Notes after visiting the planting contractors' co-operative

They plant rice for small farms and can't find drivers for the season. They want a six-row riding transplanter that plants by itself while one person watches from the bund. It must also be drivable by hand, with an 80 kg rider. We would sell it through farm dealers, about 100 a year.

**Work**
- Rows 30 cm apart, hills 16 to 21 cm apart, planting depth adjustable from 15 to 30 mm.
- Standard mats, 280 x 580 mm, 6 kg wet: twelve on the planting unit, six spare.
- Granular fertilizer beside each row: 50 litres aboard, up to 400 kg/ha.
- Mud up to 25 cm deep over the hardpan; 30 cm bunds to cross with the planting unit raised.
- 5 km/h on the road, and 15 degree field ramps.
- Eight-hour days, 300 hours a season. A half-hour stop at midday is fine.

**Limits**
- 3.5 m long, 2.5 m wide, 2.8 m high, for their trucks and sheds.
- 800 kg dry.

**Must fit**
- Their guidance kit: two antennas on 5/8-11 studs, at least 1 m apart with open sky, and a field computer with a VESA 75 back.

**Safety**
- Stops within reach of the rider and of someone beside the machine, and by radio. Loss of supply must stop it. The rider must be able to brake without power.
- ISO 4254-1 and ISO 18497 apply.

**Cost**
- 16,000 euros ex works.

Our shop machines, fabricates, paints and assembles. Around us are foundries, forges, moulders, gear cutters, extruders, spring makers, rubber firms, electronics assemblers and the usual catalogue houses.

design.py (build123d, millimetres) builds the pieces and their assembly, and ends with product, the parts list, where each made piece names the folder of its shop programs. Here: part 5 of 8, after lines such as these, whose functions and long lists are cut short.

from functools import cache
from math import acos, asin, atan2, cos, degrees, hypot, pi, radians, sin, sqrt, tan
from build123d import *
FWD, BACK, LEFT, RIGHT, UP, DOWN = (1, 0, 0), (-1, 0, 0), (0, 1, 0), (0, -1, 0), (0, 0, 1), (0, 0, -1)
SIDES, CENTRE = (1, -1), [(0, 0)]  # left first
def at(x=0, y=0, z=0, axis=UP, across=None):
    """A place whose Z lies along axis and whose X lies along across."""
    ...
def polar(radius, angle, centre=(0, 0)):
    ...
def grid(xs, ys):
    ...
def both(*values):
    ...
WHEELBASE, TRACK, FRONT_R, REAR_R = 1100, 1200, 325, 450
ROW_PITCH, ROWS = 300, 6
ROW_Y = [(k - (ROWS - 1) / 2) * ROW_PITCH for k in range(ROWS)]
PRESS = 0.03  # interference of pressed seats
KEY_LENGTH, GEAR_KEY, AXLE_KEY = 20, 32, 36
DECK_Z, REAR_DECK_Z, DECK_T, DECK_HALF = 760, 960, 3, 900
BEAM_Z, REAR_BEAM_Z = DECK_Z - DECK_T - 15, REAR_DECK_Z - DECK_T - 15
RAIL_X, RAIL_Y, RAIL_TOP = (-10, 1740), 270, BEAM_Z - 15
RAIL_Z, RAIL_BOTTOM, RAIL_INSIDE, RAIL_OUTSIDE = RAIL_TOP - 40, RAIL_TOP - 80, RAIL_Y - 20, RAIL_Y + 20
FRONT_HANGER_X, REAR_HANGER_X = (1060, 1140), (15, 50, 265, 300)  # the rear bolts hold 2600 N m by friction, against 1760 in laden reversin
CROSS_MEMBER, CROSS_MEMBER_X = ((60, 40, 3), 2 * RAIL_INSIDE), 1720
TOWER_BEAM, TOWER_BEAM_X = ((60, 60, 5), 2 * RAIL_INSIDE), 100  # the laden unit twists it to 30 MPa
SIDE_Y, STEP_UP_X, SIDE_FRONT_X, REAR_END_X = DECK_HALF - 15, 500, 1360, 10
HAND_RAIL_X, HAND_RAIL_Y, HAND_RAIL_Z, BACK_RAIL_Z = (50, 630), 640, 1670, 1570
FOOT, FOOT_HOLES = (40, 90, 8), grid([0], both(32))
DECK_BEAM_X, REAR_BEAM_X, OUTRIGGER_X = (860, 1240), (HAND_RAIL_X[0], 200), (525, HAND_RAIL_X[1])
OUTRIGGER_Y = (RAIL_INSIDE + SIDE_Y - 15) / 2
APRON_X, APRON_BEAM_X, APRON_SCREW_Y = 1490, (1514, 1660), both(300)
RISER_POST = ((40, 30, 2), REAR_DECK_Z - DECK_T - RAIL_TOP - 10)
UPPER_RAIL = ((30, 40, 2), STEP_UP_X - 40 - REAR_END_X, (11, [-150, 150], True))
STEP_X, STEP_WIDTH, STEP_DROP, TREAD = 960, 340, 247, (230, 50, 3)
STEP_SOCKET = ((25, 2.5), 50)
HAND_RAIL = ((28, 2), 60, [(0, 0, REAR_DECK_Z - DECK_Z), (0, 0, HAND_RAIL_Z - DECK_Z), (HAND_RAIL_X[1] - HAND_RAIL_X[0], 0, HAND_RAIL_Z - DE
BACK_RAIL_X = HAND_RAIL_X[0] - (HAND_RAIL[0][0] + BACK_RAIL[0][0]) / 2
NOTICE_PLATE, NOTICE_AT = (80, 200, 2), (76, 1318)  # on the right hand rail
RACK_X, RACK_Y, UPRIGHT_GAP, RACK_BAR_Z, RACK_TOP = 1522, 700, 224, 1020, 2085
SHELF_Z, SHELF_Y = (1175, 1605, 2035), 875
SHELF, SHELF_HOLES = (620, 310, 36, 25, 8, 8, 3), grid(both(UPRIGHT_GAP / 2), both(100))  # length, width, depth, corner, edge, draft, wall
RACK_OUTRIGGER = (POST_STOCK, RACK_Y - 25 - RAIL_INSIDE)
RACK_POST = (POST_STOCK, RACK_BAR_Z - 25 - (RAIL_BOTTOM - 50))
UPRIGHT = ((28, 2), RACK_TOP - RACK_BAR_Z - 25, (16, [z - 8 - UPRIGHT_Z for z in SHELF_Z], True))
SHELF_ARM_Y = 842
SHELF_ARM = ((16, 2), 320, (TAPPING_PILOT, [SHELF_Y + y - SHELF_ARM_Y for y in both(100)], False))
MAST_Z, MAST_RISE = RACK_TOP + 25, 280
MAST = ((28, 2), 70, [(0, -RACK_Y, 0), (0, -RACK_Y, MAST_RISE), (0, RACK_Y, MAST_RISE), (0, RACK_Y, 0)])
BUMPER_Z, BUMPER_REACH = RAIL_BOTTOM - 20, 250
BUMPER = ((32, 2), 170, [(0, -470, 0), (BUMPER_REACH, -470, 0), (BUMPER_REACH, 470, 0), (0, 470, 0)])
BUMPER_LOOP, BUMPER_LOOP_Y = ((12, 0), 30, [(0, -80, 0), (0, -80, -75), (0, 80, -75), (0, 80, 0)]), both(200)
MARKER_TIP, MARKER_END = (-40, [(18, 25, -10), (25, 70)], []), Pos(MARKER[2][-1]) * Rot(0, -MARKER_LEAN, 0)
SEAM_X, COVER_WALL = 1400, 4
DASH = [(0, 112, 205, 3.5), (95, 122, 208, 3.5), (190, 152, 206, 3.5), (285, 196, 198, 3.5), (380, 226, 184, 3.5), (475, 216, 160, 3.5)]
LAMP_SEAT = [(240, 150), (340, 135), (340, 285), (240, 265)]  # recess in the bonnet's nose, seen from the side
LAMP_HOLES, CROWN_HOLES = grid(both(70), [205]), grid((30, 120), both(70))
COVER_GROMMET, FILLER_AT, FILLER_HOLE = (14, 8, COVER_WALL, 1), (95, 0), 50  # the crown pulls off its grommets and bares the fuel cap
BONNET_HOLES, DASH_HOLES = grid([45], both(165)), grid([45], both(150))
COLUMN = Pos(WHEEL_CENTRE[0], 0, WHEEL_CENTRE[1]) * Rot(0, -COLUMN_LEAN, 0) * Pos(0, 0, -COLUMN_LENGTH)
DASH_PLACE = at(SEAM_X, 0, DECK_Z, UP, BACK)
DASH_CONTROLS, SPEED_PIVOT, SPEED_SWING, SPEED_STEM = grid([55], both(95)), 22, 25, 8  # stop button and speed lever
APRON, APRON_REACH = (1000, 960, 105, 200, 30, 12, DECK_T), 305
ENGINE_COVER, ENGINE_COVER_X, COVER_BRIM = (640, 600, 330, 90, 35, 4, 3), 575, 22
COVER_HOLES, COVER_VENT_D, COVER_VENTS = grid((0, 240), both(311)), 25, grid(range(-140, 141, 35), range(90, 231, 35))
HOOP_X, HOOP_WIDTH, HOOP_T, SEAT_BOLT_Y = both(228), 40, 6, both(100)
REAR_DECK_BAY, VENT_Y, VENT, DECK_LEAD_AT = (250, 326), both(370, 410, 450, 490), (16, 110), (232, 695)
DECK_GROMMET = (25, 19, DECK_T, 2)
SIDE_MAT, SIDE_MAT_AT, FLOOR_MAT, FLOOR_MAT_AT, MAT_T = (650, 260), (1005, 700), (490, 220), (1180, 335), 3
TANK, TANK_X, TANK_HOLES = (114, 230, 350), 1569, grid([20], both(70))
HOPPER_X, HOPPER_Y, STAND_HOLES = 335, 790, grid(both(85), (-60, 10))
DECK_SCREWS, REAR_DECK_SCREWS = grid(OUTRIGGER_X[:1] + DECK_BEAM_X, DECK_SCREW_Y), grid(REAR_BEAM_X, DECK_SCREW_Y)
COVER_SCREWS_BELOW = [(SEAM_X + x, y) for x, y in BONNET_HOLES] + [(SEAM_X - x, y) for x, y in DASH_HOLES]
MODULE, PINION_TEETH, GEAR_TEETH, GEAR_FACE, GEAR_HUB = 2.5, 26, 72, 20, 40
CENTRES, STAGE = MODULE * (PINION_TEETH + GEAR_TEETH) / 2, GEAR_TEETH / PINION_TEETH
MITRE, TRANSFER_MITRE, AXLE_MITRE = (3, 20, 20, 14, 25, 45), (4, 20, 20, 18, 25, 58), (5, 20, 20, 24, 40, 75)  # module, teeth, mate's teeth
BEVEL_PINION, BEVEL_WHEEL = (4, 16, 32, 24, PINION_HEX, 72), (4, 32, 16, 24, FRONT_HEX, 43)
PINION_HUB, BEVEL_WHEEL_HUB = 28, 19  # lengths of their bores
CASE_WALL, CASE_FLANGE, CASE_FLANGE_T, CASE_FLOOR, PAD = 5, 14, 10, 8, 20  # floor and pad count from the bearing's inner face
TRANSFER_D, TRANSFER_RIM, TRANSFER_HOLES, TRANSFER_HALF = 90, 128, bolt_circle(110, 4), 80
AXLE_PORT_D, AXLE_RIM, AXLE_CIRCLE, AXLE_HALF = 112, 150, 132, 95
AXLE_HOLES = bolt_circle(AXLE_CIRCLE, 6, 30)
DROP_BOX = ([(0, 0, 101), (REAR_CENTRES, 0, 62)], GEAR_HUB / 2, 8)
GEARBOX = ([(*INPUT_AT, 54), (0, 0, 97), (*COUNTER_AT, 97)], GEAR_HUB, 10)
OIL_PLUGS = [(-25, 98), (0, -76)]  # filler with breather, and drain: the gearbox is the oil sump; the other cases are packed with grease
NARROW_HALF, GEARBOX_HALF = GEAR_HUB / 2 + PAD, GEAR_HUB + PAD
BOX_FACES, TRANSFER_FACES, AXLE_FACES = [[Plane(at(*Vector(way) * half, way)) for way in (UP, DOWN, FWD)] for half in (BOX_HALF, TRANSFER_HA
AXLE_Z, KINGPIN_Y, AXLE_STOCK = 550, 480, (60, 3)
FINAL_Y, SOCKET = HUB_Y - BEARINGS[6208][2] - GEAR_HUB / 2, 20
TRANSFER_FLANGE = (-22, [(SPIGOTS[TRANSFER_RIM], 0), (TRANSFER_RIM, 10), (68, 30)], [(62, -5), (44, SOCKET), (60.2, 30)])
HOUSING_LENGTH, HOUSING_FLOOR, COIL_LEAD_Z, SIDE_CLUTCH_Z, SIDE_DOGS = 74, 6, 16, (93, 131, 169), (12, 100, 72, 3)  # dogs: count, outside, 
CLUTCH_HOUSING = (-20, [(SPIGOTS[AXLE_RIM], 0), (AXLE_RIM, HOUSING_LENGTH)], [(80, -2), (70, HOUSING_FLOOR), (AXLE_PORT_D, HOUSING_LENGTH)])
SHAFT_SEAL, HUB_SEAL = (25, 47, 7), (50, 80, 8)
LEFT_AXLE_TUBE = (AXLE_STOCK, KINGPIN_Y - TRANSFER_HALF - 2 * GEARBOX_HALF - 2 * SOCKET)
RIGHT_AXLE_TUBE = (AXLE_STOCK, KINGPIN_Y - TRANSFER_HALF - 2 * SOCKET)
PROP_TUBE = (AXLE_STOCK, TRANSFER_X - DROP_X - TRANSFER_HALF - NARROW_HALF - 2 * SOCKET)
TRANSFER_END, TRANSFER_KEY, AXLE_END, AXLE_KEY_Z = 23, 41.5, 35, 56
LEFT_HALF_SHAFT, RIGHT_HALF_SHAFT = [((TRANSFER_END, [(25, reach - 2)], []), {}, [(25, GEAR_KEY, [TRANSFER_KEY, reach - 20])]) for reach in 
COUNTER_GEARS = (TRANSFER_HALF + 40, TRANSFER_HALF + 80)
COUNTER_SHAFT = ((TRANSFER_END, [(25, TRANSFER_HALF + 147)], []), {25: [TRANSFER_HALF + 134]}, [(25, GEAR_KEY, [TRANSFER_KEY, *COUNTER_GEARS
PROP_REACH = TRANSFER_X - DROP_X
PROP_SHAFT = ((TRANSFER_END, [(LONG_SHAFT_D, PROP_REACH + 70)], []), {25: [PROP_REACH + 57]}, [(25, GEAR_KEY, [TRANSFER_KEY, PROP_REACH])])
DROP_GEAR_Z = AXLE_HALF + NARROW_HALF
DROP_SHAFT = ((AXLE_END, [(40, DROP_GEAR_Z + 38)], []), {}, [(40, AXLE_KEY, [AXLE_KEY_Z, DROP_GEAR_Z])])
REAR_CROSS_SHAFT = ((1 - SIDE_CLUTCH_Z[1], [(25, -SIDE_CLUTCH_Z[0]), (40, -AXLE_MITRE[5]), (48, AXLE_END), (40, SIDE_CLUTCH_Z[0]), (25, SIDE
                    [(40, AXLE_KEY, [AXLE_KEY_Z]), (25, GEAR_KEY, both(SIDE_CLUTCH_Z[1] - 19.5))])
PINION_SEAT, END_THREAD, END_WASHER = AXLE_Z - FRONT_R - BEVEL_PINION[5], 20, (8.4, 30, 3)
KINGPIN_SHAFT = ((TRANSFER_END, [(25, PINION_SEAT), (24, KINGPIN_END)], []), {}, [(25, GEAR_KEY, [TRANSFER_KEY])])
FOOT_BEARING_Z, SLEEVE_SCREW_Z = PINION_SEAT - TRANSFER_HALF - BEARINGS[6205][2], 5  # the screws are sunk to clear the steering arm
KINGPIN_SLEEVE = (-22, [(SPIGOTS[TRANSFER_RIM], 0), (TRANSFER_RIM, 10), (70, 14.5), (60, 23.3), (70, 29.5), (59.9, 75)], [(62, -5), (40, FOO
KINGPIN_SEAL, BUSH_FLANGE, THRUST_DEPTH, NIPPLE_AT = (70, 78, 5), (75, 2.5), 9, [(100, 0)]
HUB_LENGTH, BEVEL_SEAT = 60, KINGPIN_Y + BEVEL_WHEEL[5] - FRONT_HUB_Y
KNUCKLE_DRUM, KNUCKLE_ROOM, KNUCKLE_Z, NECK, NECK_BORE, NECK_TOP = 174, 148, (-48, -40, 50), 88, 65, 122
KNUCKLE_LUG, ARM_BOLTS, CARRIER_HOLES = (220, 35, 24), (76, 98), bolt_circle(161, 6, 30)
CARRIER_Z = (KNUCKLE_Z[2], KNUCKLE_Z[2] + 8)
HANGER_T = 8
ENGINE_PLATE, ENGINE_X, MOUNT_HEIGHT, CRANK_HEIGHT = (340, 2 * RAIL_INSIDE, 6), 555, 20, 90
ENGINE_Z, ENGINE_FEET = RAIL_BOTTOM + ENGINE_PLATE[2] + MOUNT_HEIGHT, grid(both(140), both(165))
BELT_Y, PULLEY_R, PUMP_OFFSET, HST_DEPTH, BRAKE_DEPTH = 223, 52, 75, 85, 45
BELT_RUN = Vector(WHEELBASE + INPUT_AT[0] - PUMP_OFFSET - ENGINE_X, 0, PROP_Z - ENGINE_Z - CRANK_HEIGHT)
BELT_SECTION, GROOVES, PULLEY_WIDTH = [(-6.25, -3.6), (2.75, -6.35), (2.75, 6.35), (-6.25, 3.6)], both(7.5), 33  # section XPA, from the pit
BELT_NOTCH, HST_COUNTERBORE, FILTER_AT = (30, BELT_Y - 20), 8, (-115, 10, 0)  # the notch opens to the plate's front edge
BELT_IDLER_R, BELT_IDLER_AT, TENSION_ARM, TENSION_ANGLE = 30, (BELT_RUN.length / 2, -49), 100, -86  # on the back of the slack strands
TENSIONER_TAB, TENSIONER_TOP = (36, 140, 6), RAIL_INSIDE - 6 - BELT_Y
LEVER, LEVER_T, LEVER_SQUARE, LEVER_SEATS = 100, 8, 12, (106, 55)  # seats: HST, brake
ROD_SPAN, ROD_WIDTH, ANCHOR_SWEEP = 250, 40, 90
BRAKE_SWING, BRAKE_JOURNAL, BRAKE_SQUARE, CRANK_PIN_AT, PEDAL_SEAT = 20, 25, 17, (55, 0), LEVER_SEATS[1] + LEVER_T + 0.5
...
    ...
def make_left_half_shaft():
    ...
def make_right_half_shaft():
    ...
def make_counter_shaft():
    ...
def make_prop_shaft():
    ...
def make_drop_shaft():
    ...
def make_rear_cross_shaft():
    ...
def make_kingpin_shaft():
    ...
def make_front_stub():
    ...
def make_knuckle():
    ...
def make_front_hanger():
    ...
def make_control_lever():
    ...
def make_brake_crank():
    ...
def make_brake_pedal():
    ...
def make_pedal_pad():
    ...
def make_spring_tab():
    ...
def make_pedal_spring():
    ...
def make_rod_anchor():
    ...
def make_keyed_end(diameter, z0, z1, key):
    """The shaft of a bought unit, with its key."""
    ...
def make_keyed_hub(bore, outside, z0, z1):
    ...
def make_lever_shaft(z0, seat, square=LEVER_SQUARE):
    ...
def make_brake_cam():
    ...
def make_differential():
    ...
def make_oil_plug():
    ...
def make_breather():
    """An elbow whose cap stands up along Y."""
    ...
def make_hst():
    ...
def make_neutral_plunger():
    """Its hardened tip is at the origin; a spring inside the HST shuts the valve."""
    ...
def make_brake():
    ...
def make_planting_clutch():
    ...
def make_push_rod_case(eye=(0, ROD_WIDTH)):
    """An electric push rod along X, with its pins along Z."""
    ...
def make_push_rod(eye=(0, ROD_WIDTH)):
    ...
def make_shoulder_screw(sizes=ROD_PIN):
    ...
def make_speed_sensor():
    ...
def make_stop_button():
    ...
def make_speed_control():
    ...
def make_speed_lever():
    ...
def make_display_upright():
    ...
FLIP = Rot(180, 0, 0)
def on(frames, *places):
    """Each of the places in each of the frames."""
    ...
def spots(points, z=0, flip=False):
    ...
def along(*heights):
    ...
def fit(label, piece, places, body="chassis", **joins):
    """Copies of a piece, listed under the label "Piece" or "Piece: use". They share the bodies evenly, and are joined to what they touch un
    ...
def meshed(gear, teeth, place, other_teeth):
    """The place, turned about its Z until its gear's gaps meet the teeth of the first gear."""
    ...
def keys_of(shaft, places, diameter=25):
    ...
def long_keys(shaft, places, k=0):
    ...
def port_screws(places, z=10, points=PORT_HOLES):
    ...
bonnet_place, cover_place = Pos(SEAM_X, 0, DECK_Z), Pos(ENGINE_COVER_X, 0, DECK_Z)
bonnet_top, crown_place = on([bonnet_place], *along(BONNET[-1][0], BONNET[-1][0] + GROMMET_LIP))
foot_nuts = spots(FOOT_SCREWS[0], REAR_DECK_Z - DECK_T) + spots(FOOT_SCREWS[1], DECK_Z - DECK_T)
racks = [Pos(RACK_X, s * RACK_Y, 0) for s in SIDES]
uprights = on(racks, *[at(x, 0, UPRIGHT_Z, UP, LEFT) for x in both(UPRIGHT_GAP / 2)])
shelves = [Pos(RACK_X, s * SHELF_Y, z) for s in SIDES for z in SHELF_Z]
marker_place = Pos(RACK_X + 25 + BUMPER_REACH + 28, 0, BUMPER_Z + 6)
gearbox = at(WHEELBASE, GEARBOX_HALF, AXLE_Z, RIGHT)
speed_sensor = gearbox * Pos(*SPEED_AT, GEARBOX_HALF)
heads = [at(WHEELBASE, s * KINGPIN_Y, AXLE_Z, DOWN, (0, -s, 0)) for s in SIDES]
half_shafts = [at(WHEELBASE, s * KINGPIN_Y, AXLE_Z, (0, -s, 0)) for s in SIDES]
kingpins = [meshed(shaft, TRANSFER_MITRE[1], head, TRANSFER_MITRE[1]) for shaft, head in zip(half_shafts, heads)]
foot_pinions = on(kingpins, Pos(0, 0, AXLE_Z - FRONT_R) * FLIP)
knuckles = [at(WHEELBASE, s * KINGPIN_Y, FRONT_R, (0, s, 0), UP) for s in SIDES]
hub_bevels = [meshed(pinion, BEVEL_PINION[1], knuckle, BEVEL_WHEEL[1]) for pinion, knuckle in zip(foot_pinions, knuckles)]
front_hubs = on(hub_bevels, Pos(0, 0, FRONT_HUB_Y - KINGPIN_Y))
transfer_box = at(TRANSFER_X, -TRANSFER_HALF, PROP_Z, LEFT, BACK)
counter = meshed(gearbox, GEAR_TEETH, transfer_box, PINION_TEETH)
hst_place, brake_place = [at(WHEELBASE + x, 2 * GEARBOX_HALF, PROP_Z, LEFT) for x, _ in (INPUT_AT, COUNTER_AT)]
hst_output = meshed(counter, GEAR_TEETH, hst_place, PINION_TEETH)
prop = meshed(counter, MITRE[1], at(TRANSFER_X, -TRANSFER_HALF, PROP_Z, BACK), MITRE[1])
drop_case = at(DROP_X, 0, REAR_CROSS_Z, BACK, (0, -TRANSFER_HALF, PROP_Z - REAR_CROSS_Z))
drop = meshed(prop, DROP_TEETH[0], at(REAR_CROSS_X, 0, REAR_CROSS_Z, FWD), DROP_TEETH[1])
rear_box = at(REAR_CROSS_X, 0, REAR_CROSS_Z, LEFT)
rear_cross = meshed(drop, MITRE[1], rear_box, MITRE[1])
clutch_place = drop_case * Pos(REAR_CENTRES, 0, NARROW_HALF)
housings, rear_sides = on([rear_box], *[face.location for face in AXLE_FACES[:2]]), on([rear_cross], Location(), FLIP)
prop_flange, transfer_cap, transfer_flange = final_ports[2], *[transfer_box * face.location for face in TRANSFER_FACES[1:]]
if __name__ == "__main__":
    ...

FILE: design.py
    front_flanges = [at(WHEELBASE, (1 + s) * GEARBOX_HALF, AXLE_Z, (0, s, 0)) for s in SIDES]
    sleeves, caps, head_flanges = [on(heads, face.location) for face in TRANSFER_FACES]
    engine_place = Pos(ENGINE_X, 0, ENGINE_Z)
    muffler_place = engine_place * at(85, 75, 250, LEFT)
    crank_place, pump_place = engine_place * at(0, BELT_Y, CRANK_HEIGHT, LEFT), hst_place * Pos(-PUMP_OFFSET, 0, BELT_Y - 2 * GEARBOX_HALF)
    levers = [place * Pos(0, 0, seat) * Rot(0, 0, 90) for place, seat in zip((hst_place, brake_place), LEVER_SEATS)]
    anchors = on(levers, Rot(0, 0, -90) * Pos(-ROD_SPAN, LEVER))
    control_rods = on(anchors, Pos(0, 0, LEVER_T))
    belt_place = at(*crank_place.position, LEFT, tuple(BELT_RUN))
    tensioner = belt_place * Pos(*BELT_IDLER_AT) * Rot(0, 0, TENSION_ANGLE)
    tensioner_tab = at(*(tensioner * Pos(TENSION_ARM, 0, TENSIONER_TOP)).position, LEFT)
    pedal = brake_place * Pos(0, 0, PEDAL_SEAT) * Rot(0, 0, 90)
    neutral_valve = hst_place * at(CENTRES - HEEL_R, 0, NEUTRAL_Z, BACK)
    pedal_pad = pedal * Rot(0, 0, PEDAL_ANGLE) * at(PAD_AT, 0, LEVER_T, RIGHT, DOWN)
    spring_tab = at(DECK_BEAM_X[0], PEDAL_Y + SPRING_TAB[2] / 2, RAIL_TOP - SPRING_TAB[1] / 2, RIGHT)
    hooks = [place.position for place in (pedal * Pos(*PEDAL_HOOK, LEVER_T / 2), spring_tab * Pos(*TAB_HOOK, SPRING_TAB[2] / 2))]
    pedal_spring = at(*hooks[0], tuple(hooks[1] - hooks[0]), LEFT) * Pos(0, 0, 7)
    dash_stop, speed_control = on([DASH_PLACE], *spots(DASH_CONTROLS, DASH[-1][0]))
    FRONT_WHEELS, REAR_WHEELS, KNUCKLES, KINGPINS, HALF_SHAFTS = [[f"{side} {what}" for side in ("left", "right")] for what in ("front wheel", "rear wheel", "knuckle", "kingpin shaft", "rear half shaft")]
    ENGINE, HST = "liquid-cooled V-twin petrol motor 8.3 kW at 3600 rpm, with starter and 12 V 60 A alternator", "hydrostatic transmission, 10 cm3 pump and 50 cm3 hydraulic motor, with 4 cm3 gear pump, spin-on suction filter and spring-shut neutral valve with CAN position switch"
    AT_WORK = {"lift": 0, "unit roll": 0}
    BRAKE, CLUTCH = "wet multi-disc brake 250 N m with ball ramp", "wrap-spring planting clutch and brake with one stop a turn, solenoid 12 V 25 W, and 60 N m torque limiter"
    SIDE_CLUTCH = "spring-engaged tooth clutch 300 N m, released by a 12 V 40 W coil"
    BRAKE_ROD = "self-holding electric linear actuator 12 V 100 W, 750 N, 50 mm/s, stroke 100, with position sensor"
    PUSH_ROD, DIFFERENTIAL = "electric linear actuator 12 V 36 W, 750 N, 18 mm/s, stroke 100, with position sensor", "compact self-locking differential, 25 mm keyed outputs"
    TENSIONER, SPEED_CONTROL = "sprung belt tensioner, arm 100, 120 N, with flat idler 60 x 33", "friction-held speed lever with neutral detent, 12 V 0.5 W, CAN"

    steer_case, oval = COLUMN * Pos(-STEER_CENTRES, 0), COLUMN * Pos(0, 0, CLUTCH_Z)
    column = meshed(steer_case, SECTOR_TEETH, COLUMN, STEER_TEETH)
    column_gear = column * Pos(0, 0, CLUTCH_Z)
    servo_gear = meshed(column_gear, CLUTCH_TEETH, oval * Pos(CLUTCH_CENTRES, 0), CLUTCH_TEETH)

    shift = oval * Pos(SHIFT_AT[0], 0, SHIFT_AT[1])
    pitman_eyes = on([steer_case], *spots(PITMAN_EYES, PITMAN_Z))
    inner_balls = on(pitman_eyes, *along(-BALL_WIDTH / 2))
    outer_balls = [Pos(*polar(STEERING_ARM, s * ARM_SPLAY, (WHEELBASE, s * KINGPIN_Y)), FRONT_R + NECK_TOP + ARM_T + BALL_RISE + BALL_WIDTH / 2) for s in SIDES]
    rod_ends = []
    for ends in zip(inner_balls, outer_balls):
        for near, far in (ends, ends[::-1]):
            run = far.position - near.position
            rod_ends.append(Location(Plane(near.position, run, run.cross(Plane(near).z_dir).cross(run))))
    tie_rods = [Location(Plane((a.position + b.position) / 2, Plane(b).y_dir, Plane(a).x_dir)) for a, b in zip(rod_ends[::2], rod_ends[1::2])]
    TIE_RODS = ["left tie rod", "right tie rod"]
    BOOSTER, SERVO = "hydraulic steering booster (torque generator) 70 bar, with relief at 38 N m", "servo motor 48 V 400 W, 1.27 N m at 3000 rpm, with encoder and 30:1 planetary reducer"
    ROD_END = "rod end M12, male, bore 12, with misalignment spacers"

    tower_pivots, hitch_pivots = [[at(x, 0, z + rise, LEFT) for rise in (0, LINK_GAP)] for x, z in (PIVOT, HITCH_AT)]
    links = on(tower_pivots, Rot(0, 0, -LINK_DROOP) * Pos(-LINK / 2, 0))
    link_bosses = on(links, *[Pos(x, 0, z) for x, z in grid(both(LINK / 2), both(LINK_Y))])
    diagonal = tuple(hitch_pivots[1].position - tower_pivots[0].position)
    barrel, ram = [at(*pivot.position, LEFT, diagonal) for pivot in (tower_pivots[0], hitch_pivots[1])]
    roll_axis = at(ROLL_X, 0, ROLL_Z, FWD)
    roll_rod = at(HITCH_AT[0] - HITCH_BACK, ROLL_ARM, ROLL_Z + ROD_SPAN, FWD, DOWN)
    valve_place = at(0, -TOWER_Y - TOWER_T, 0, RIGHT)
    LEVELLER = "electric linear actuator 12 V 36 W, 1200 N, 11 mm/s, stroke 100, with position sensor"
    LINKS, CYLINDER = ["lift", "upper links"], "hydraulic cylinder 40/25 x 200, cross tubes for 20 mm pins, 180 bar, with CAN stroke sensor"

    def in_side(point, y, angle, side=1):
        """A place with its Z along Y, outward on that side, and its X raised by angle."""
        return at(point[0], y, point[1], (0, side, 0), (cos(radians(angle)), 0, sin(radians(angle))))

    chain_cases = [in_side(ROTOR_AT, y, CHAIN_SLOPE) for y in CHAIN_Y] + [in_side(SCREW_AT, 2 * INPUT_Y, FEED_SLOPE + 180)]
    halves = on(chain_cases, Location(), FLIP)
    ports = on(halves[:6], Pos(CHAIN_CENTRES, 0, NARROW_HALF)) + on(halves[6:], Pos(FEED_CENTRES, 0, NARROW_HALF))
    cross_flanges, cross_caps = [ports[k] for k in (2, 1, 7, 4)], [ports[0], ports[5]]
    cross_shaft, screw = in_side(CROSS_AT, 0, ROTOR_ANGLE + 90), in_side(SCREW_AT, 0, ROTOR_ANGLE + 180)
    kickers = [screw * Pos(0, 0, ROW_PITCH - s * SHUTTLE) * Rot(0, 0, -90 * s) for s in SIDES]
    rotor_shafts = [in_side(ROTOR_AT, y, ROTOR_ANGLE) for y in CHAIN_Y]
    rotors = on(rotor_shafts, Location(), FLIP)
    input_box = at(CROSS_AT[0], INPUT_Y, CROSS_AT[1], LEFT)
    input_sleeve = input_box * BOX_FACES[2].location
    unit_input = meshed(cross_shaft * Pos(0, 0, INPUT_Y), MITRE[1], at(CROSS_AT[0], INPUT_Y, CROSS_AT[1], FWD), MITRE[1])
    idlers, planets, arm_shafts, arms, cams = [], [], [], [], []
    for half, (y, side) in zip(halves, grid(CHAIN_Y, SIDES)):
        for angle in (ROTOR_ANGLE, ROTOR_ANGLE + 180):
            slot, hub = polar(ARM_OFFSET, angle, polar(CRANK_PIN_R, CRANK_PHASE)), polar(ARM_R, angle, ROTOR_AT)
            idlers.append(meshed(half, PLANET_TEETH, in_side(polar(IDLER_R, angle, ROTOR_AT), y + side * PLANET_Z, 0, side), PLANET_TEETH))
            planets.append(in_side(polar(2 * IDLER_R, angle, ROTOR_AT), y + side * PLANET_Z, CRANK_PHASE, side))
            arm_shafts.append(in_side(hub, y + side * ROW_Z, degrees(atan2(slot[1], slot[0])), side))
            arms.append(arm_shafts[-1] * Rot(0, 0, side * CLAW_SET))
            cams.append(in_side(hub, y + side * ROW_Z, angle, side))
    claws = [arm * Rot(90 * Plane(arm).z_dir.Y, 0, 0) * Pos(0, 0, ARM_SHAPE[-1][1]) for arm in arms]
    pushers = on(arms, at(axis=FWD))

    # Cardan shaft, from the planting unit forward
    rear_yoke = unit_input * Pos(0, 0, INPUT_REACH) * FLIP
    front_joint = (clutch_place * Pos(0, 0, CLUTCH_REACH)).position
    run = front_joint - rear_yoke.position
    pin = run.cross(Plane(rear_yoke).x_dir)
    front_yoke = Location(Plane(front_joint, pin.cross(Vector(FWD)), FWD))
    telescope = [Location(Plane(rear_yoke.position, pin, run)), Location(Plane(front_joint, pin, -run))]
    crosses = [Location(Plane(yoke.position, pin, pin.cross(Plane(yoke).x_dir))) for yoke in (rear_yoke, front_yoke)]

    lanes = on([PLATFORM], *[Pos(0, y) for y in ROW_Y])
    edgewise = PLATFORM * Plane.XZ.location
    rollers = on([PLATFORM], *[at(u, 0, ROLLER_W, LEFT) for u in ROLLER_U])
    return_spring = FEED_PLACE * Pos(*polar(TAIL_R, TAIL_ANGLE)) * Rot(0, 0, TAIL_ANGLE + RETURN_ANGLE) * at(TAIL_ENDS[1] + 0.6, axis=FWD)
    feed_bracket = edgewise * Pos(0, 0, -ROW_PITCH - 7 - SPINE_T)
    float_pivots = [at(FLOAT_PIVOT[0], y + FLOAT_SPAN / 2, FLOAT_PIVOT[1], RIGHT) for y in CHAIN_Y]
    floats = [pivot * Rot(0, 0, FLOAT_SWING) * pivot.inverse() * Pos(FLOAT_X, y, FLOAT_TOP) for pivot, y in zip(float_pivots, CHAIN_Y)]
    float_pins = on(on(float_pivots[:1], Pos(0, 0, FLOAT_SPAN) * FLIP) + float_pivots[1:], *along(-LEVER_T))
    spring_brackets = spots(grid(FLOAT_SPRING_FOOT[:1], CHAIN_Y), FLOAT_SPRING_TOP)
    float_springs = on(spring_brackets, FLIP)
    cheeks = [at(0, y + CHEEK_T / 2, 0, RIGHT) for y in both(CHEEK_Y)]
    retainer_seats = [PLATFORM * at(RETAINER_U, s * (PLATFORM_HALF + BOARD_T), w, (0, s, 0)) for s in SIDES for _, w in RETAINER_HOLES]
    FLOATS = ["left float", "centre float", "right float"]
    unit_hangers = [at(CROSS_AT[0], y - CHEEK_T / 2, CROSS_AT[1], RIGHT) for y in both(CHEEK_Y)]
    ROTORS, ROLLERS = [f"rotor {k + 1}" for k in range(3)], ["idle roller", "mat feed"]
    IDLERS, PLANETS, ARMS, PUSHERS = [[f"{what} {k + 1}" for k in range(2 * ROWS)] for what in ("idler", "planet", "arm", "pusher")]
    CARDAN, SHUTTLE_SET = "telescopic cardan shaft 100 N m, 20 mm keyed yokes", f"self-reversing lead screw 28 x {SHUTTLE_LEAD}, stroke {2 * SHUTTLE:g} in {2 * SHUTTLE / SHUTTLE_LEAD:g} turns, with follower nut"
    ONE_WAY = "one-way roller clutch 16 x 22 x 12"

    ACROSS = Rot(0, 0, 90)
    banks = [Pos(HOPPER_X, s * HOPPER_Y, REAR_DECK_Z) * Rot(0, 0, 90 - 90 * s) for s in SIDES]
    stand_tops = on(banks, *along(STAND_TOP))
    meters = on(stand_tops, *spots(grid(METER_X, [0])))
    meter_axes, ducts = on(stand_tops, at(0, 0, METER_AXIS_Z, FWD)), on(banks, at(0, DUCT_Y, AIR_Z, FWD, RIGHT))
    cell_rollers = on(meter_axes, *[Pos(0, 0, x) * Rot(0, 0, k * CELL_STAGGER) for k, x in enumerate(METER_X)])
    spigot_ends = on(on(ducts, Location(), FLIP), *along(DUCT_HALF + STAND_T + DUCT_SPIGOT[1]))
    venturis = on(banks, *[at(x, 0, AIR_Z, LEFT, UP) for x in METER_X])
    blower_place = at(BLOWER_AT[0], HAND_RAIL_Y + HAND_RAIL[0][0] / 2 + BRACKET_T, BLOWER_AT[1], LEFT)
    antenna_posts = [Pos(RACK_X, s * ANTENNA_Y, MAST_TOP) for s in SIDES]
    mast_boxes = [Pos(RACK_X, 370, MAST_TOP + BRACKET_T), Pos(RACK_X, -330, MAST_TOP - MAST[0][0] - BRACKET_T) * FLIP]
    display_bracket = at(RACK_X - UPRIGHT_GAP / 2, UPRIGHT[0][0] / 2 + BRACKET_T - RACK_Y, DISPLAY_Z, RIGHT)
    display_place, stop_place = display_bracket * Pos(*DISPLAY_AT) * FLIP, display_bracket * Pos(*STOP_AT, BRACKET_T)
    control_box, driver_box = on([Pos(TRAY_AT)], Pos(CONTROL_BOX_X, 0), Pos(DRIVER_BOX_X, 0))
    battery_place, fuse_box = on([Pos(BATTERY_TRAY_AT)], *spots(grid((BATTERY_X, FUSE_BOX_X), [0]), BATTERY_TRAY[1]))
    mat_piles = [Pos(x, y, DECK_Z + MAT_T) for x, y in ((985, -SIDE_MAT_AT[1]), (1215, -370))]
    METERS, LIDS = [[f"{side} {what}" for side in ("left", "right")] for what in ("meter", "lid")]
    METER_MOTOR, BLOWER = "worm gear motor 12 V 18 W, 100 rpm, 1 N m, hollow hexagon shaft", "centrifugal blower with brushless motor 12 V 200 W, 150 m3/h at 2 kPa"
    LID_HINGE, ENCLOSURE = "torque hinge 3 N m, 360 long, with stop, stainless", "sealed ABS enclosure 176 x 150 x 138 with gasket and cable gland"

    assembly = Compound(children=[
        *fit("Rail", make_rail(), [at(sum(RAIL_X) / 2, s * RAIL_Y, RAIL_Z, FWD) for s in SIDES]),  # Rail
        *fit("Rail sleeve", make_rail_sleeve(), [at(x, s * RAIL_Y, RAIL_Z, (0, s, 0)) for s in SIDES for x in FRONT_HANGER_X + REAR_HANGER_X], weld="Rail"),  # Rail sleeve
        *fit("Cross member", make_cross_member(), [at(CROSS_MEMBER_X, 0, RAIL_TOP - 30, LEFT, UP)], weld="Rail"),  # Cross member
        *fit("Tower beam", make_tower_beam(), [at(TOWER_BEAM_X, 0, RAIL_TOP - 30, LEFT, UP)], weld="Rail"),  # Tower beam
        *fit("Deck beam", make_deck_beam(), [at(x, 0, BEAM_Z, LEFT, UP) for x in DECK_BEAM_X], weld="Rail + Side rail"),  # Deck beam
        *fit("Deck beam: rear", make_deck_beam(), [at(x, 0, REAR_BEAM_Z, LEFT, UP) for x in REAR_BEAM_X], weld="Upper rail"),  # Deck beam
        *fit("Outrigger", make_outrigger(), [at(x, s * OUTRIGGER_Y, BEAM_Z, (0, s, 0), UP) for s in SIDES for x in OUTRIGGER_X], weld="Rail + Side rail"),  # Outrigger
        *fit("Apron beam", make_apron_beam(), [at(x, 0, BEAM_Z, LEFT, UP) for x in APRON_BEAM_X], weld="Rail"),  # Apron beam
        *fit("Side rail", make_side_rail(), [at((STEP_UP_X + SIDE_FRONT_X) / 2, s * SIDE_Y, BEAM_Z, FWD) for s in SIDES]),  # Side rail
        *fit("Riser post", make_riser_post(), [Pos(STEP_UP_X - 20, s * SIDE_Y, RAIL_TOP + RISER_POST[1] / 2) for s in SIDES], weld="Side rail + Upper rail"),  # Riser post
        *fit("Upper rail", make_upper_rail(), [at(REAR_END_X + UPPER_RAIL[1] / 2, s * SIDE_Y, REAR_BEAM_Z - 5, FWD, LEFT) for s in SIDES]),  # Upper rail
        *fit("Step", make_step(), [Pos(STEP_X, s * SIDE_Y, RAIL_TOP) for s in SIDES], weld="Side rail"),  # Step
        *fit("Step socket", make_step_socket(), spots(grid([STEP_X + x for x in both(STEP_WIDTH / 2)], both(SIDE_Y)), RAIL_TOP - STEP_SOCKET[1] / 2), weld="Side rail + Step"),  # Step socket
        *fit("Tread", make_tread(), [Pos(STEP_X, s * SIDE_Y, RAIL_TOP - STEP_DROP + 10) for s in SIDES], weld="Step"),  # Tread
        *fit("Seat hoop", make_seat_hoop(), [at(ENGINE_COVER_X + x, 0, RAIL_TOP, UP, LEFT) for x in HOOP_X], weld="Rail"),  # Seat hoop
        *fit("Rack outrigger", make_rack_outrigger(), [at(RACK_X, s * (RAIL_INSIDE + RACK_OUTRIGGER[1] / 2), RAIL_BOTTOM - 25, LEFT) for s in SIDES], weld="Rail + Rack post"),  # Rack outrigger
        *fit("Rack post", make_rack_post(), on(racks, Pos(0, 0, RACK_BAR_Z - 25 - RACK_POST[1] / 2))),  # Rack post
        *fit("Rack bar", make_rack_bar(), on(racks, at(0, 0, RACK_BAR_Z, FWD)), weld="Rack post"),  # Rack bar
        *fit("Upright", make_upright(), uprights[:3], weld="Rack bar + Top bar"),  # Upright
        *fit("Display upright", make_display_upright(), uprights[3:], weld="Rack bar + Top bar"),  # Display upright
        *fit("Top bar", make_top_bar(), on(racks, at(0, 0, (RACK_TOP + MAST_Z) / 2, FWD, UP))),  # Top bar
        *fit("Shelf arm", make_shelf_arm(), [at(RACK_X + x, s * SHELF_ARM_Y, z - 8, (0, s, 0), UP) for s in SIDES for x, z in grid(both(UPRIGHT_GAP / 2), SHELF_Z)], weld="Upright + Display upright"),  # Shelf arm
        *fit("Shelf gusset", make_shelf_gusset(), [at(RACK_X + x, s * (RACK_Y + UPRIGHT[0][0] / 2), z - SHELF_ARM[0][0], (s, 0, 0), (0, s, 0)) for s in SIDES for x, z in grid(both(UPRIGHT_GAP / 2), SHELF_Z)], weld="Shelf arm + Upright + Display upright"),  # Shelf gusset
        *fit("Mast", make_mast(), [Pos(RACK_X, 0, MAST_Z)], weld="Top bar"),  # Mast
        *fit("Stay", make_stay(), [at(SIDE_FRONT_X, s * SIDE_Y, RAIL_TOP - 8, (0, 0, s)) for s in SIDES], weld="Side rail + Rack post"),  # Stay
        *fit("Bumper", make_bumper(), [Pos(RACK_X + 25, 0, BUMPER_Z)], weld="Rack outrigger"),  # Bumper
        *fit("Bumper loop", make_bumper_loop(), spots(grid([RACK_X + 25 + BUMPER_REACH], BUMPER_LOOP_Y), BUMPER_Z - BUMPER[0][0] / 2), weld="Bumper"),  # Bumper loop
        *fit("Marker tab", make_marker_tab(), [marker_place * Pos(0, 0, 10)], weld="Bumper"),  # Marker tab
        *fit("Marker rod", make_marker_rod(), [marker_place]),  # Marker rod
        *fit("Lock nut M8: marker top", make_lock_nut(8), [marker_place * Pos(0, 0, 14)]),  # Lock nut M8
        *fit("Lock nut M8: marker", make_lock_nut(8), [marker_place * Pos(0, 0, 10) * FLIP]),  # Lock nut M8
        *fit("Marker tip", make_marker_tip(), [marker_place * MARKER_END]),  # Marker tip
        *fit("Shelf", make_shelf(), on(shelves, Pos(0, 0, SHELF[2]) * FLIP)),  # Shelf
        *fit("Panel screw: shelf", make_tapping_screw(), on(shelves, *spots(SHELF_HOLES, SHELF[6]))),  # Panel screw
        *fit("Deck", make_deck(), along(DECK_Z - DECK_T)),  # Deck
        *fit("Panel screw: deck", make_tapping_screw(), spots(DECK_SCREWS, DECK_Z)),  # Panel screw
        *fit("Rear deck", make_rear_deck(), along(REAR_DECK_Z)),  # Rear deck
        *fit("Panel screw: rear deck", make_tapping_screw(), spots(REAR_DECK_SCREWS, REAR_DECK_Z)),  # Panel screw
        *fit("Deck grommet", make_grommet(*DECK_GROMMET), spots(grid(DECK_LEAD_AT[:1], both(DECK_LEAD_AT[1])), REAR_DECK_Z), snap="Rear deck"),  # Deck grommet
        *fit("Side mat", make_side_mat(), spots(grid(SIDE_MAT_AT[:1], both(SIDE_MAT_AT[1])), DECK_Z), glue="Deck"),  # Side mat
        *fit("Floor mat", make_floor_mat(), spots(grid(FLOOR_MAT_AT[:1], both(FLOOR_MAT_AT[1])), DECK_Z), glue="Deck"),  # Floor mat
        *fit("Apron", make_apron(), [Pos(APRON_X, 0, DECK_Z - APRON[2])]),  # Apron
        *fit("Panel screw: apron", make_tapping_screw(), spots(grid(APRON_BEAM_X, APRON_SCREW_Y), DECK_Z)),  # Panel screw
        *fit("Fuel tank", make_fuel_tank(), [Pos(TANK_X, 0, DECK_Z)]),  # Fuel tank
        *fit("Bolt M8x16: tank", make_bolt(8, 16), on([Pos(TANK_X, 0, DECK_Z)], *spots(TANK_HOLES, -DECK_T, True))),  # Bolt M8x16
        *fit("Bonnet", make_bonnet(), [bonnet_place]),  # Bonnet
        *fit("Dash", make_dash(), [DASH_PLACE]),  # Dash
        *fit("Rivet nut M5: bonnet", make_rivet_nut(5), on([bonnet_place], *spots(BONNET_HOLES, 0, True)), crimp="Bonnet"),  # Rivet nut M5
        *fit("Rivet nut M5: dash", make_rivet_nut(5), on([DASH_PLACE], *spots(DASH_HOLES, 0, True)), crimp="Dash"),  # Rivet nut M5
        *fit("Stop button: dash", make_stop_button(), [dash_stop]),  # Stop button
        *fit("Speed control", make_speed_control(), [speed_control]),  # Speed control
        *fit("Speed lever", make_speed_lever(), on([speed_control], *along(SPEED_PIVOT)), "speed lever"),  # Speed lever
        *fit("Screw M4x16: dash", make_cap_screw(4, 16), on([DASH_PLACE], *spots(DASH_SCREWS, DASH[-1][0] - COVER_WALL, True))),  # Screw M4x16
        *fit("Button screw M5x16: bonnet", make_button_screw(5, 16), spots(COVER_SCREWS_BELOW, DECK_Z - DECK_T, True)),  # Button screw M5x16
        *fit("Crown", make_crown(), [crown_place]),  # Crown
        *fit("Rivet nut M5: crown", make_rivet_nut(5), on([crown_place], *spots(CROWN_HOLES, 0, True)), crimp="Crown"),  # Rivet nut M5
        *fit("Cover grommet", make_grommet(*COVER_GROMMET), on([bonnet_top], *spots(CROWN_HOLES)), snap="Bonnet"),  # Cover grommet
        *fit("Cover stud", make_cover_stud(), on([crown_place], *spots(CROWN_HOLES, 0, True)), snap="Cover grommet"),  # Cover stud
        *fit("Headlamp", make_headlamp(), [bonnet_place]),  # Headlamp
        *fit("Screw M6x20: lamp", make_cap_screw(6, 20), [bonnet_place * at(LAMP_SEAT[0][0] - COVER_WALL, y, z, BACK) for y, z in LAMP_HOLES]),  # Screw M6x20
        *fit("Engine cover", make_engine_cover(), [cover_place]),  # Engine cover
        *fit("Panel screw: engine cover", make_tapping_screw(), on([cover_place], *spots(COVER_HOLES, ENGINE_COVER[6]))),  # Panel screw
        *fit("Seat", make_seat(), [cover_place * Pos(0, 0, ENGINE_COVER[2])]),  # Seat
        *fit("Bolt M8x16: seat", make_bolt(8, 16), on([cover_place], *spots(grid(HOOP_X, SEAT_BOLT_Y), ENGINE_COVER[2] + 6))),  # Bolt M8x16
        *fit("Hand rail", make_hand_rail(), [Pos(HAND_RAIL_X[0], s * HAND_RAIL_Y, DECK_Z + FOOT[2]) for s in SIDES]),  # Hand rail
        *fit("Back rail", make_back_rail(), [at(BACK_RAIL_X, 0, BACK_RAIL_Z, LEFT)], weld="Hand rail"),  # Back rail
        *fit("Notice plate", make_notice_plate(), [at(NOTICE_AT[0], -HAND_RAIL_Y - HAND_RAIL[0][0] / 2, NOTICE_AT[1], RIGHT)], weld="Hand rail"),  # Notice plate
        *fit("Rail foot", make_rail_foot(), [Pos(x, s * HAND_RAIL_Y, z) for s in SIDES for x, z in zip(HAND_RAIL_X, (REAR_DECK_Z, DECK_Z))], weld="Hand rail"),  # Rail foot
        *fit("Rivet nut M8", make_rivet_nut(8), foot_nuts, crimp="Deck beam: rear + Outrigger"),  # Rivet nut M8
        *fit("Screw M8x25: foot", make_cap_screw(8, 25), on(foot_nuts, *along(DECK_T + FOOT[2]))),  # Screw M8x25
        *fit("Gearbox right", make_gearbox_right(), [gearbox]),  # Gearbox right
        *fit("Gearbox left", make_gearbox_left(), [gearbox * FLIP]),  # Gearbox left
        *fit("Screw M6x20: gearbox", make_cap_screw(6, 20), on([gearbox], *spots(case_screws(GEARBOX), CASE_FLANGE_T))),  # Screw M6x20
        *fit("Dowel 5x16: gearbox", make_dowel(5, 16), on([gearbox], *spots(case_dowels(GEARBOX), -8)), press="Gearbox right"),  # Dowel 5x16
        *fit("Speed sensor", make_speed_sensor(), [speed_sensor], press="Gearbox right"),  # Speed sensor
        *fit("Oil plug", make_oil_plug(), [gearbox * Pos(*OIL_PLUGS[1], GEARBOX_HALF)]),  # Oil plug
        *fit("Breather", make_breather(), [gearbox * Pos(*OIL_PLUGS[0], GEARBOX_HALF)]),  # Breather
        *fit("Differential", make_differential(), [gearbox], "front axle"),  # Differential
        *fit("Side gear", make_keyed_hub(25, 36, 0.1, GEAR_HUB), [gearbox * FLIP, gearbox], "front axle", press="Left half shaft + Right half shaft"),  # Side gear
        *fit("Ring gear", make_ring_gear(), [gearbox * Pos(0, 0, GEAR_HUB / 2)], "front axle", press="Differential"),  # Ring gear
        *fit("Left half shaft", make_left_half_shaft(), half_shafts[:1], "front axle"),  # Left half shaft
        *fit("Right half shaft", make_right_half_shaft(), half_shafts[1:], "front axle"),  # Right half shaft
        *fit("Gear key: differential", make_key(25, GEAR_KEY), long_keys(LEFT_HALF_SHAFT, half_shafts[:1])[1:] + long_keys(RIGHT_HALF_SHAFT, half_shafts[1:])[1:], "front axle"),  # Gear key
        *fit("Gear key: head", make_key(25, GEAR_KEY), on(half_shafts, *along(TRANSFER_KEY)), "front axle"),  # Gear key
        *fit("Transfer mitre: half shaft", make_bevel_gear(*TRANSFER_MITRE), half_shafts, "front axle", press="Left half shaft + Right half shaft"),  # Transfer mitre
        *fit("Axle flange: front", make_axle_flange(), front_flanges, weld="Left axle tube + Right axle tube"),  # Axle flange
        *fit("Transfer flange: head", make_transfer_flange(), head_flanges, weld="Left axle tube + Right axle tube"),  # Transfer flange
        *fit("Left axle tube", make_left_axle_tube(), [front_flanges[0] * Pos(0, 0, SOCKET + LEFT_AXLE_TUBE[1] / 2)]),  # Left axle tube
        *fit("Right axle tube", make_right_axle_tube(), [front_flanges[1] * Pos(0, 0, SOCKET + RIGHT_AXLE_TUBE[1] / 2)]),  # Right axle tube
        *fit("Front hanger", make_front_hanger(), [at(WHEELBASE, y, AXLE_Z, RIGHT) for y in (RAIL_OUTSIDE + HANGER_T, -RAIL_OUTSIDE)], weld="Left axle tube + Right axle tube"),  # Front hanger
        *fit("Bearing 6205 outer: front axle", make_outer_ring(6205), on(front_flanges, *along(-20)), press="Axle flange: front"),  # Bearing 6205 outer
        *fit("Bearing 6205 inner: front axle", make_inner_ring(6205), on(front_flanges, *along(-20)), "front axle", press="Left half shaft + Right half shaft"),  # Bearing 6205 inner

        *fit("Bearing 6305 outer: head", make_outer_ring(6305), on(head_flanges, *along(TRANSFER_FLANGE[0])), press="Transfer flange: head"),  # Bearing 6305 outer
        *fit("Bearing 6305 inner: head", make_inner_ring(6305), on(head_flanges, *along(TRANSFER_FLANGE[0])), "front axle", press="Left half shaft + Right half shaft"),  # Bearing 6305 inner
        *fit("Shaft seal: axle", make_ring(*SHAFT_SEAL), on(front_flanges, *along(-3)), press="Axle flange: front"),  # Shaft seal
        *fit("Screw M8x25: front axle", make_cap_screw(8, 25), port_screws(front_flanges) + port_screws(head_flanges, points=TRANSFER_HOLES)),  # Screw M8x25
        *fit("Transfer box: head", make_transfer_box(), heads),  # Transfer box
        *fit("Transfer cap: head", make_transfer_cap(), caps),  # Transfer cap
        *fit("Kingpin sleeve", make_kingpin_sleeve(), sleeves),  # Kingpin sleeve
        *fit("Screw M8x25: heads", make_cap_screw(8, 25), port_screws(caps, points=TRANSFER_HOLES)),  # Screw M8x25
        *fit("Screw M8x20: sleeve", make_cap_screw(8, 20), port_screws(sleeves, SLEEVE_SCREW_Z, TRANSFER_HOLES)),  # Screw M8x20
        *fit("Kingpin shaft", make_kingpin_shaft(), kingpins, KINGPINS),  # Kingpin shaft
        *fit("Bearing 6305 outer: kingpin", make_outer_ring(6305), on(sleeves, *along(KINGPIN_SLEEVE[0])), press="Kingpin sleeve"),  # Bearing 6305 outer
        *fit("Bearing 6305 inner: kingpin", make_inner_ring(6305), on(sleeves, *along(KINGPIN_SLEEVE[0])), KINGPINS, press="Kingpin shaft"),  # Bearing 6305 inner
        *fit("Bearing 6205 outer: kingpin", make_outer_ring(6205), on(sleeves, *along(FOOT_BEARING_Z)), press="Kingpin sleeve"),  # Bearing 6205 outer
        *fit("Bearing 6205 inner: kingpin", make_inner_ring(6205), on(sleeves, *along(FOOT_BEARING_Z)), KINGPINS, press="Kingpin shaft"),  # Bearing 6205 inner
        *fit("Gear key: kingpin", make_key(25, GEAR_KEY), long_keys(KINGPIN_SHAFT, kingpins), KINGPINS),  # Gear key
        *fit("Transfer mitre: kingpin", make_bevel_gear(*TRANSFER_MITRE), kingpins, KINGPINS, press="Kingpin shaft"),  # Transfer mitre
        *fit("Bevel pinion", make_bevel_gear(*BEVEL_PINION, keyed=False), foot_pinions, KINGPINS),  # Bevel pinion
        *fit("End washer", make_ring(*END_WASHER), on(kingpins, *along(PINION_SEAT + PINION_HUB)), KINGPINS),  # End washer
        *fit("Bolt M8x16: pinion", make_bolt(8, 16), on(kingpins, *along(PINION_SEAT + PINION_HUB + END_WASHER[2])), KINGPINS),  # Bolt M8x16
        *fit("Knuckle", make_knuckle(), knuckles, KNUCKLES),  # Knuckle
        *fit("Kingpin bush", make_kingpin_bush(), on(knuckles, at(NECK_TOP - THRUST_DEPTH, 0, 0, FWD)), KNUCKLES, press="Knuckle"),  # Kingpin bush
        *fit("Kingpin seal", make_ring(*KINGPIN_SEAL), on(knuckles, at(NECK_TOP - KINGPIN_SEAL[2] - 1, 0, 0, FWD)), KNUCKLES, press="Knuckle"),  # Kingpin seal
        *fit("Grease nipple", make_grease_nipple(), on(knuckles, *spots(NIPPLE_AT, NECK / 2)), KNUCKLES),  # Grease nipple
        *fit("Hub carrier", make_hub_carrier(), knuckles, KNUCKLES),  # Hub carrier
        *fit("Screw M6x20: carrier", make_cap_screw(6, 20), on(knuckles, *spots(CARRIER_HOLES, CARRIER_Z[1])), KNUCKLES),  # Screw M6x20
        *fit("Front stub", make_front_stub(), front_hubs, FRONT_WHEELS),  # Front stub
        *fit("Bevel wheel", make_bevel_gear(*BEVEL_WHEEL, keyed=False), hub_bevels, FRONT_WHEELS),  # Bevel wheel
        *fit("Washer M20: bevel", make_ring(21, 37, 3), on(front_hubs, Pos(0, 0, BEVEL_SEAT - BEVEL_WHEEL_HUB) * FLIP), FRONT_WHEELS),  # Washer M20
        *fit("Lock nut M20: bevel", make_lock_nut(20), on(front_hubs, Pos(0, 0, BEVEL_SEAT - BEVEL_WHEEL_HUB - 3) * FLIP), FRONT_WHEELS),  # Lock nut M20
        *fit("Bearing 6208 outer: front hub", make_outer_ring(6208), on(front_hubs, Pos(0, 0, -40) * FLIP, Pos(0, 0, -18)), KNUCKLES, press="Hub carrier"),  # Bearing 6208 outer
        *fit("Bearing 6208 inner: front hub", make_inner_ring(6208), on(front_hubs, Pos(0, 0, -40) * FLIP, Pos(0, 0, -18)), FRONT_WHEELS, press="Front stub"),  # Bearing 6208 inner
        *fit("Short spacer: hub", make_short_spacer(), on(front_hubs, *along(-40)), FRONT_WHEELS),  # Short spacer
        *fit("Hub seal: front", make_ring(*HUB_SEAL), on(front_hubs, *along(1)), KNUCKLES, press="Hub carrier"),  # Hub seal
        *fit("Transfer box", make_transfer_box(), [transfer_box]),  # Transfer box
        *fit("Transfer cap", make_transfer_cap(), [transfer_cap]),  # Transfer cap
        *fit("Screw M8x25: transfer", make_cap_screw(8, 25), port_screws([transfer_flange, transfer_cap], points=TRANSFER_HOLES)),  # Screw M8x25
        *fit("Screw M8x30: transfer", make_cap_screw(8, 30), port_screws([transfer_box], TRANSFER_HALF + 16, TRANSFER_HOLES)),  # Screw M8x30
        *fit("Counter shaft", make_counter_shaft(), [counter], "counter shaft"),  # Counter shaft
        *fit("Key 8x7: counter", make_key(25), keys_of(COUNTER_SHAFT, [counter]), "counter shaft"),  # Key 8x7
        *fit("Gear key: counter", make_key(25, GEAR_KEY), long_keys(COUNTER_SHAFT, [counter]), "counter shaft"),  # Gear key
        *fit("Transfer mitre: counter", make_bevel_gear(*TRANSFER_MITRE), [counter], "counter shaft", press="Counter shaft"),  # Transfer mitre
        *fit("Spacer: counter", make_spacer(), on([counter], *along(TRANSFER_HALF - 5)), "counter shaft", glue="Counter shaft"),  # Spacer
        *fit("Counter seal", make_ring(32, 47, 7), on([counter], *along(TRANSFER_HALF + 9)), press="Gearbox right"),  # Counter seal
        *fit("Pinion: counter", make_pinion(), on([counter], *along(COUNTER_GEARS[0])), "counter shaft", press="Counter shaft"),  # Pinion
        *fit("Gear: counter", make_gear(), on([counter], *along(COUNTER_GEARS[1])), "counter shaft", press="Counter shaft"),  # Gear
        *fit("Bearing 6305 outer: counter", make_outer_ring(6305), on([counter], *along(TRANSFER_MITRE[5])), press="Gearbox right"),  # Bearing 6305 outer
        *fit("Bearing 6305 inner: counter", make_inner_ring(6305), on([counter], *along(TRANSFER_MITRE[5])), "counter shaft", press="Counter shaft"),  # Bearing 6305 inner
        *fit("Bearing 6205 outer: counter", make_outer_ring(6205), on([counter], *along(TRANSFER_HALF + 100)), press="Gearbox left"),  # Bearing 6205 outer
        *fit("Bearing 6205 inner: counter", make_inner_ring(6205), on([counter], *along(TRANSFER_HALF + 100)), "counter shaft", press="Counter shaft"),  # Bearing 6205 inner
        *fit("HST", make_hst(), [hst_place]),  # HST
        *fit("HST output", make_keyed_end(25, -GEARBOX_HALF, 30, -40), [hst_output], "travel"),  # HST output
        *fit("HST input", make_keyed_end(25, -73, PULLEY_WIDTH / 2, 0), [pump_place], "HST input"),  # HST input
        *fit("HST trunnion", make_lever_shaft(50, LEVER_SEATS[0]), [hst_place], "HST lever"),  # HST trunnion
        *fit("Neutral plunger", make_neutral_plunger(), [neutral_valve], "neutral valve"),  # Neutral plunger
        *fit("Pinion: HST", make_pinion(), [hst_output * Pos(0, 0, -40)], "travel", press="HST output"),  # Pinion
        *fit("Screw M8x100: HST", make_cap_screw(8, 100), port_screws([hst_place], HST_DEPTH - HST_COUNTERBORE)),  # Screw M8x100
        *fit("Brake", make_brake(), [brake_place]),  # Brake
        *fit("Brake discs", make_keyed_hub(25, 70, TRANSFER_HALF + 121, TRANSFER_HALF + 148), [counter], "counter shaft", press="Counter shaft"),  # Brake discs
        *fit("Brake cam", make_brake_cam(), [brake_place], "brake pedal"),  # Brake cam
        *fit("Screw M8x60", make_cap_screw(8, 60), port_screws([brake_place], BRAKE_DEPTH)),  # Screw M8x60
        *fit("Control lever", make_control_lever(), levers[:1], "HST lever"),  # Control lever
        *fit("Brake crank", make_brake_crank(), levers[1:], "brake lever"),  # Brake crank
        *fit("Dowel 10x30: crank", make_dowel(10, 30), on(levers[1:], Pos(*CRANK_PIN_AT)), "brake lever", press="Brake crank"),  # Dowel 10x30
        *fit("Brake pedal", make_brake_pedal(), [pedal], "brake pedal"),  # Brake pedal
        *fit("Pedal pad", make_pedal_pad(), [pedal_pad], "brake pedal"),  # Pedal pad
        *fit("Screw M6x12: pedal", make_cap_screw(6, 12), on([pedal], *spots(PEDAL_HOLES, LEVER_T + PEDAL_PAD[1])), "brake pedal"),  # Screw M6x12
        *fit("Spring tab", make_spring_tab(), [spring_tab], weld="Deck beam"),  # Spring tab
        *fit("Pedal spring", make_pedal_spring(), [pedal_spring]),  # Pedal spring
        *fit("Lock nut M10: lever", make_lock_nut(10), on([levers[0], pedal], *along(LEVER_T)), ["HST lever", "brake pedal"]),  # Lock nut M10
        *fit("Rod anchor", make_rod_anchor(), anchors, weld="Engine plate"),  # Rod anchor
        *fit("Actuator case", make_push_rod_case(), control_rods[:1], "HST case"),  # Actuator case
        *fit("Brake actuator case", make_push_rod_case(), control_rods[1:], "brake case"),  # Brake actuator case
        *fit("Actuator rod", make_push_rod(), on(control_rods[:1], Pos(ROD_SPAN, 0)), "HST rod"),  # Actuator rod
        *fit("Brake actuator rod", make_push_rod(), on(control_rods[1:], Pos(ROD_SPAN, 0)), "brake rod"),  # Brake actuator rod
        *fit("Shoulder screw: anchors", make_shoulder_screw(), control_rods),  # Shoulder screw
        *fit("Shoulder screw: levers", make_shoulder_screw(), on(control_rods, Pos(ROD_SPAN, 0)), ["HST lever", "brake lever"]),  # Shoulder screw
        *fit("Prop shaft", make_prop_shaft(), [prop], "prop shaft"),  # Prop shaft
        *fit("Key 8x7: prop", make_key(25), keys_of(PROP_SHAFT, [prop]), "prop shaft"),  # Key 8x7
        *fit("Gear key: prop", make_key(25, GEAR_KEY), long_keys(PROP_SHAFT, [prop]), "prop shaft"),  # Gear key
        *fit("Transfer mitre: prop", make_bevel_gear(*TRANSFER_MITRE), [prop], "prop shaft", glue="Prop shaft"),  # Transfer mitre
        *fit("Drop pinion", make_drop_pinion(), [prop * Pos(0, 0, PROP_REACH)], "prop shaft", glue="Prop shaft"),  # Drop pinion
        *fit("Prop tube", make_prop_tube(), [prop_flange * Pos(0, 0, SOCKET + PROP_TUBE[1] / 2)]),  # Prop tube
        *fit("Axle flange: prop", make_axle_flange(), [prop_flange], weld="Prop tube"),  # Axle flange
        *fit("Transfer flange", make_transfer_flange(), [transfer_flange], weld="Prop tube"),  # Transfer flange
        *fit("Bearing 6205 outer: prop", make_outer_ring(6205), on([prop_flange, clutch_place], *along(-20)), press="Axle flange: prop + Drop case"),  # Bearing 6205 outer
        *fit("Bearing 6205 inner: prop", make_inner_ring(6205), on([prop_flange, clutch_place], *along(-20)), "prop shaft", glue="Prop shaft"),  # Bearing 6205 inner
        *fit("Bearing 6305 outer: prop", make_outer_ring(6305), on([transfer_flange], *along(TRANSFER_FLANGE[0])), press="Transfer flange"),  # Bearing 6305 outer
        *fit("Bearing 6305 inner: prop", make_inner_ring(6305), on([transfer_flange], *along(TRANSFER_FLANGE[0])), "prop shaft", glue="Prop shaft"),  # Bearing 6305 inner
        *fit("Screw M8x25: prop", make_cap_screw(8, 25), port_screws([prop_flange, clutch_place])),  # Screw M8x25
        *fit("Drop case", make_drop_case(), [drop_case]),  # Drop case
        *fit("Drop cover", make_drop_cover(), [drop_case * FLIP]),  # Drop cover
        *fit("Screw M8x30: drop", make_cap_screw(8, 30), port_screws([rear_box * AXLE_FACES[2].location], 16, AXLE_HOLES)),  # Screw M8x30
        *fit("Screw M6x20: drop", make_cap_screw(6, 20), on([drop_case], *spots(case_screws(DROP_BOX), CASE_FLANGE_T))),  # Screw M6x20
        *fit("Dowel 5x16: drop", make_dowel(5, 16), on([drop_case], *spots(case_dowels(DROP_BOX), -8)), press="Drop case"),  # Dowel 5x16
        *fit("Drop shaft", make_drop_shaft(), [drop], "drop shaft"),  # Drop shaft
        *fit("Axle key: drop", make_key(40, AXLE_KEY), long_keys(DROP_SHAFT, [drop]), "drop shaft"),  # Axle key
        *fit("Axle mitre: drop", make_bevel_gear(*AXLE_MITRE), [drop], "drop shaft", press="Drop shaft"),  # Axle mitre
        *fit("Short spacer: drop", make_short_spacer(), on([drop], *along(AXLE_HALF - 2)), "drop shaft"),  # Short spacer
        *fit("Drop gear", make_drop_gear(), on([drop], *along(DROP_GEAR_Z)), "drop shaft", press="Drop shaft"),  # Drop gear
        *fit("Bearing 6208 outer: drop", make_outer_ring(6208), on([drop], *along(AXLE_MITRE[5], DROP_GEAR_Z + GEAR_HUB / 2)), press="Drop case + Drop cover"),  # Bearing 6208 outer
        *fit("Bearing 6208 inner: drop", make_inner_ring(6208), on([drop], *along(AXLE_MITRE[5], DROP_GEAR_Z + GEAR_HUB / 2)), "drop shaft", press="Drop shaft"),  # Bearing 6208 inner
        *fit("Planting clutch", make_planting_clutch(), [clutch_place]),  # Planting clutch
        *fit("Clutch input", make_keyed_hub(25, 44, 42, 80), [prop * Pos(0, 0, PROP_REACH)], "prop shaft", glue="Prop shaft"),  # Clutch input
        *fit("Axle box", make_axle_box(), [rear_box]),  # Axle box
        *fit("Clutch housing", make_clutch_housing(), housings),  # Clutch housing
        *fit("Rear cross shaft", make_rear_cross_shaft(), [rear_cross], "rear axle"),  # Rear cross shaft
        *fit("Axle key: rear", make_key(40, AXLE_KEY), long_keys(REAR_CROSS_SHAFT, [rear_cross]), "rear axle"),  # Axle key
        *fit("Gear key: side clutch", make_key(25, GEAR_KEY), long_keys(REAR_CROSS_SHAFT, rear_sides, 1)[::2], "rear axle"),  # Gear key
        *fit("Bearing 6208 outer: axle box", make_outer_ring(6208), on(housings, *along(CLUTCH_HOUSING[0])), press="Clutch housing"),  # Bearing 6208 outer
        *fit("Bearing 6208 inner: axle box", make_inner_ring(6208), on(housings, *along(CLUTCH_HOUSING[0])), "rear axle", press="Rear cross shaft"),  # Bearing 6208 inner
        *fit("Side clutch coil", make_ring(40.2, AXLE_PORT_D + 3 * PRESS, 20), on(housings, *along(HOUSING_FLOOR)), press="Clutch housing"),  # Side clutch coil
        *fit("Side clutch driver", make_side_clutch_hub(False), rear_sides, "rear axle", press="Rear cross shaft"),  # Side clutch driver
        *fit("Side clutch hub", make_side_clutch_hub(True), rear_sides, HALF_SHAFTS),  # Side clutch hub
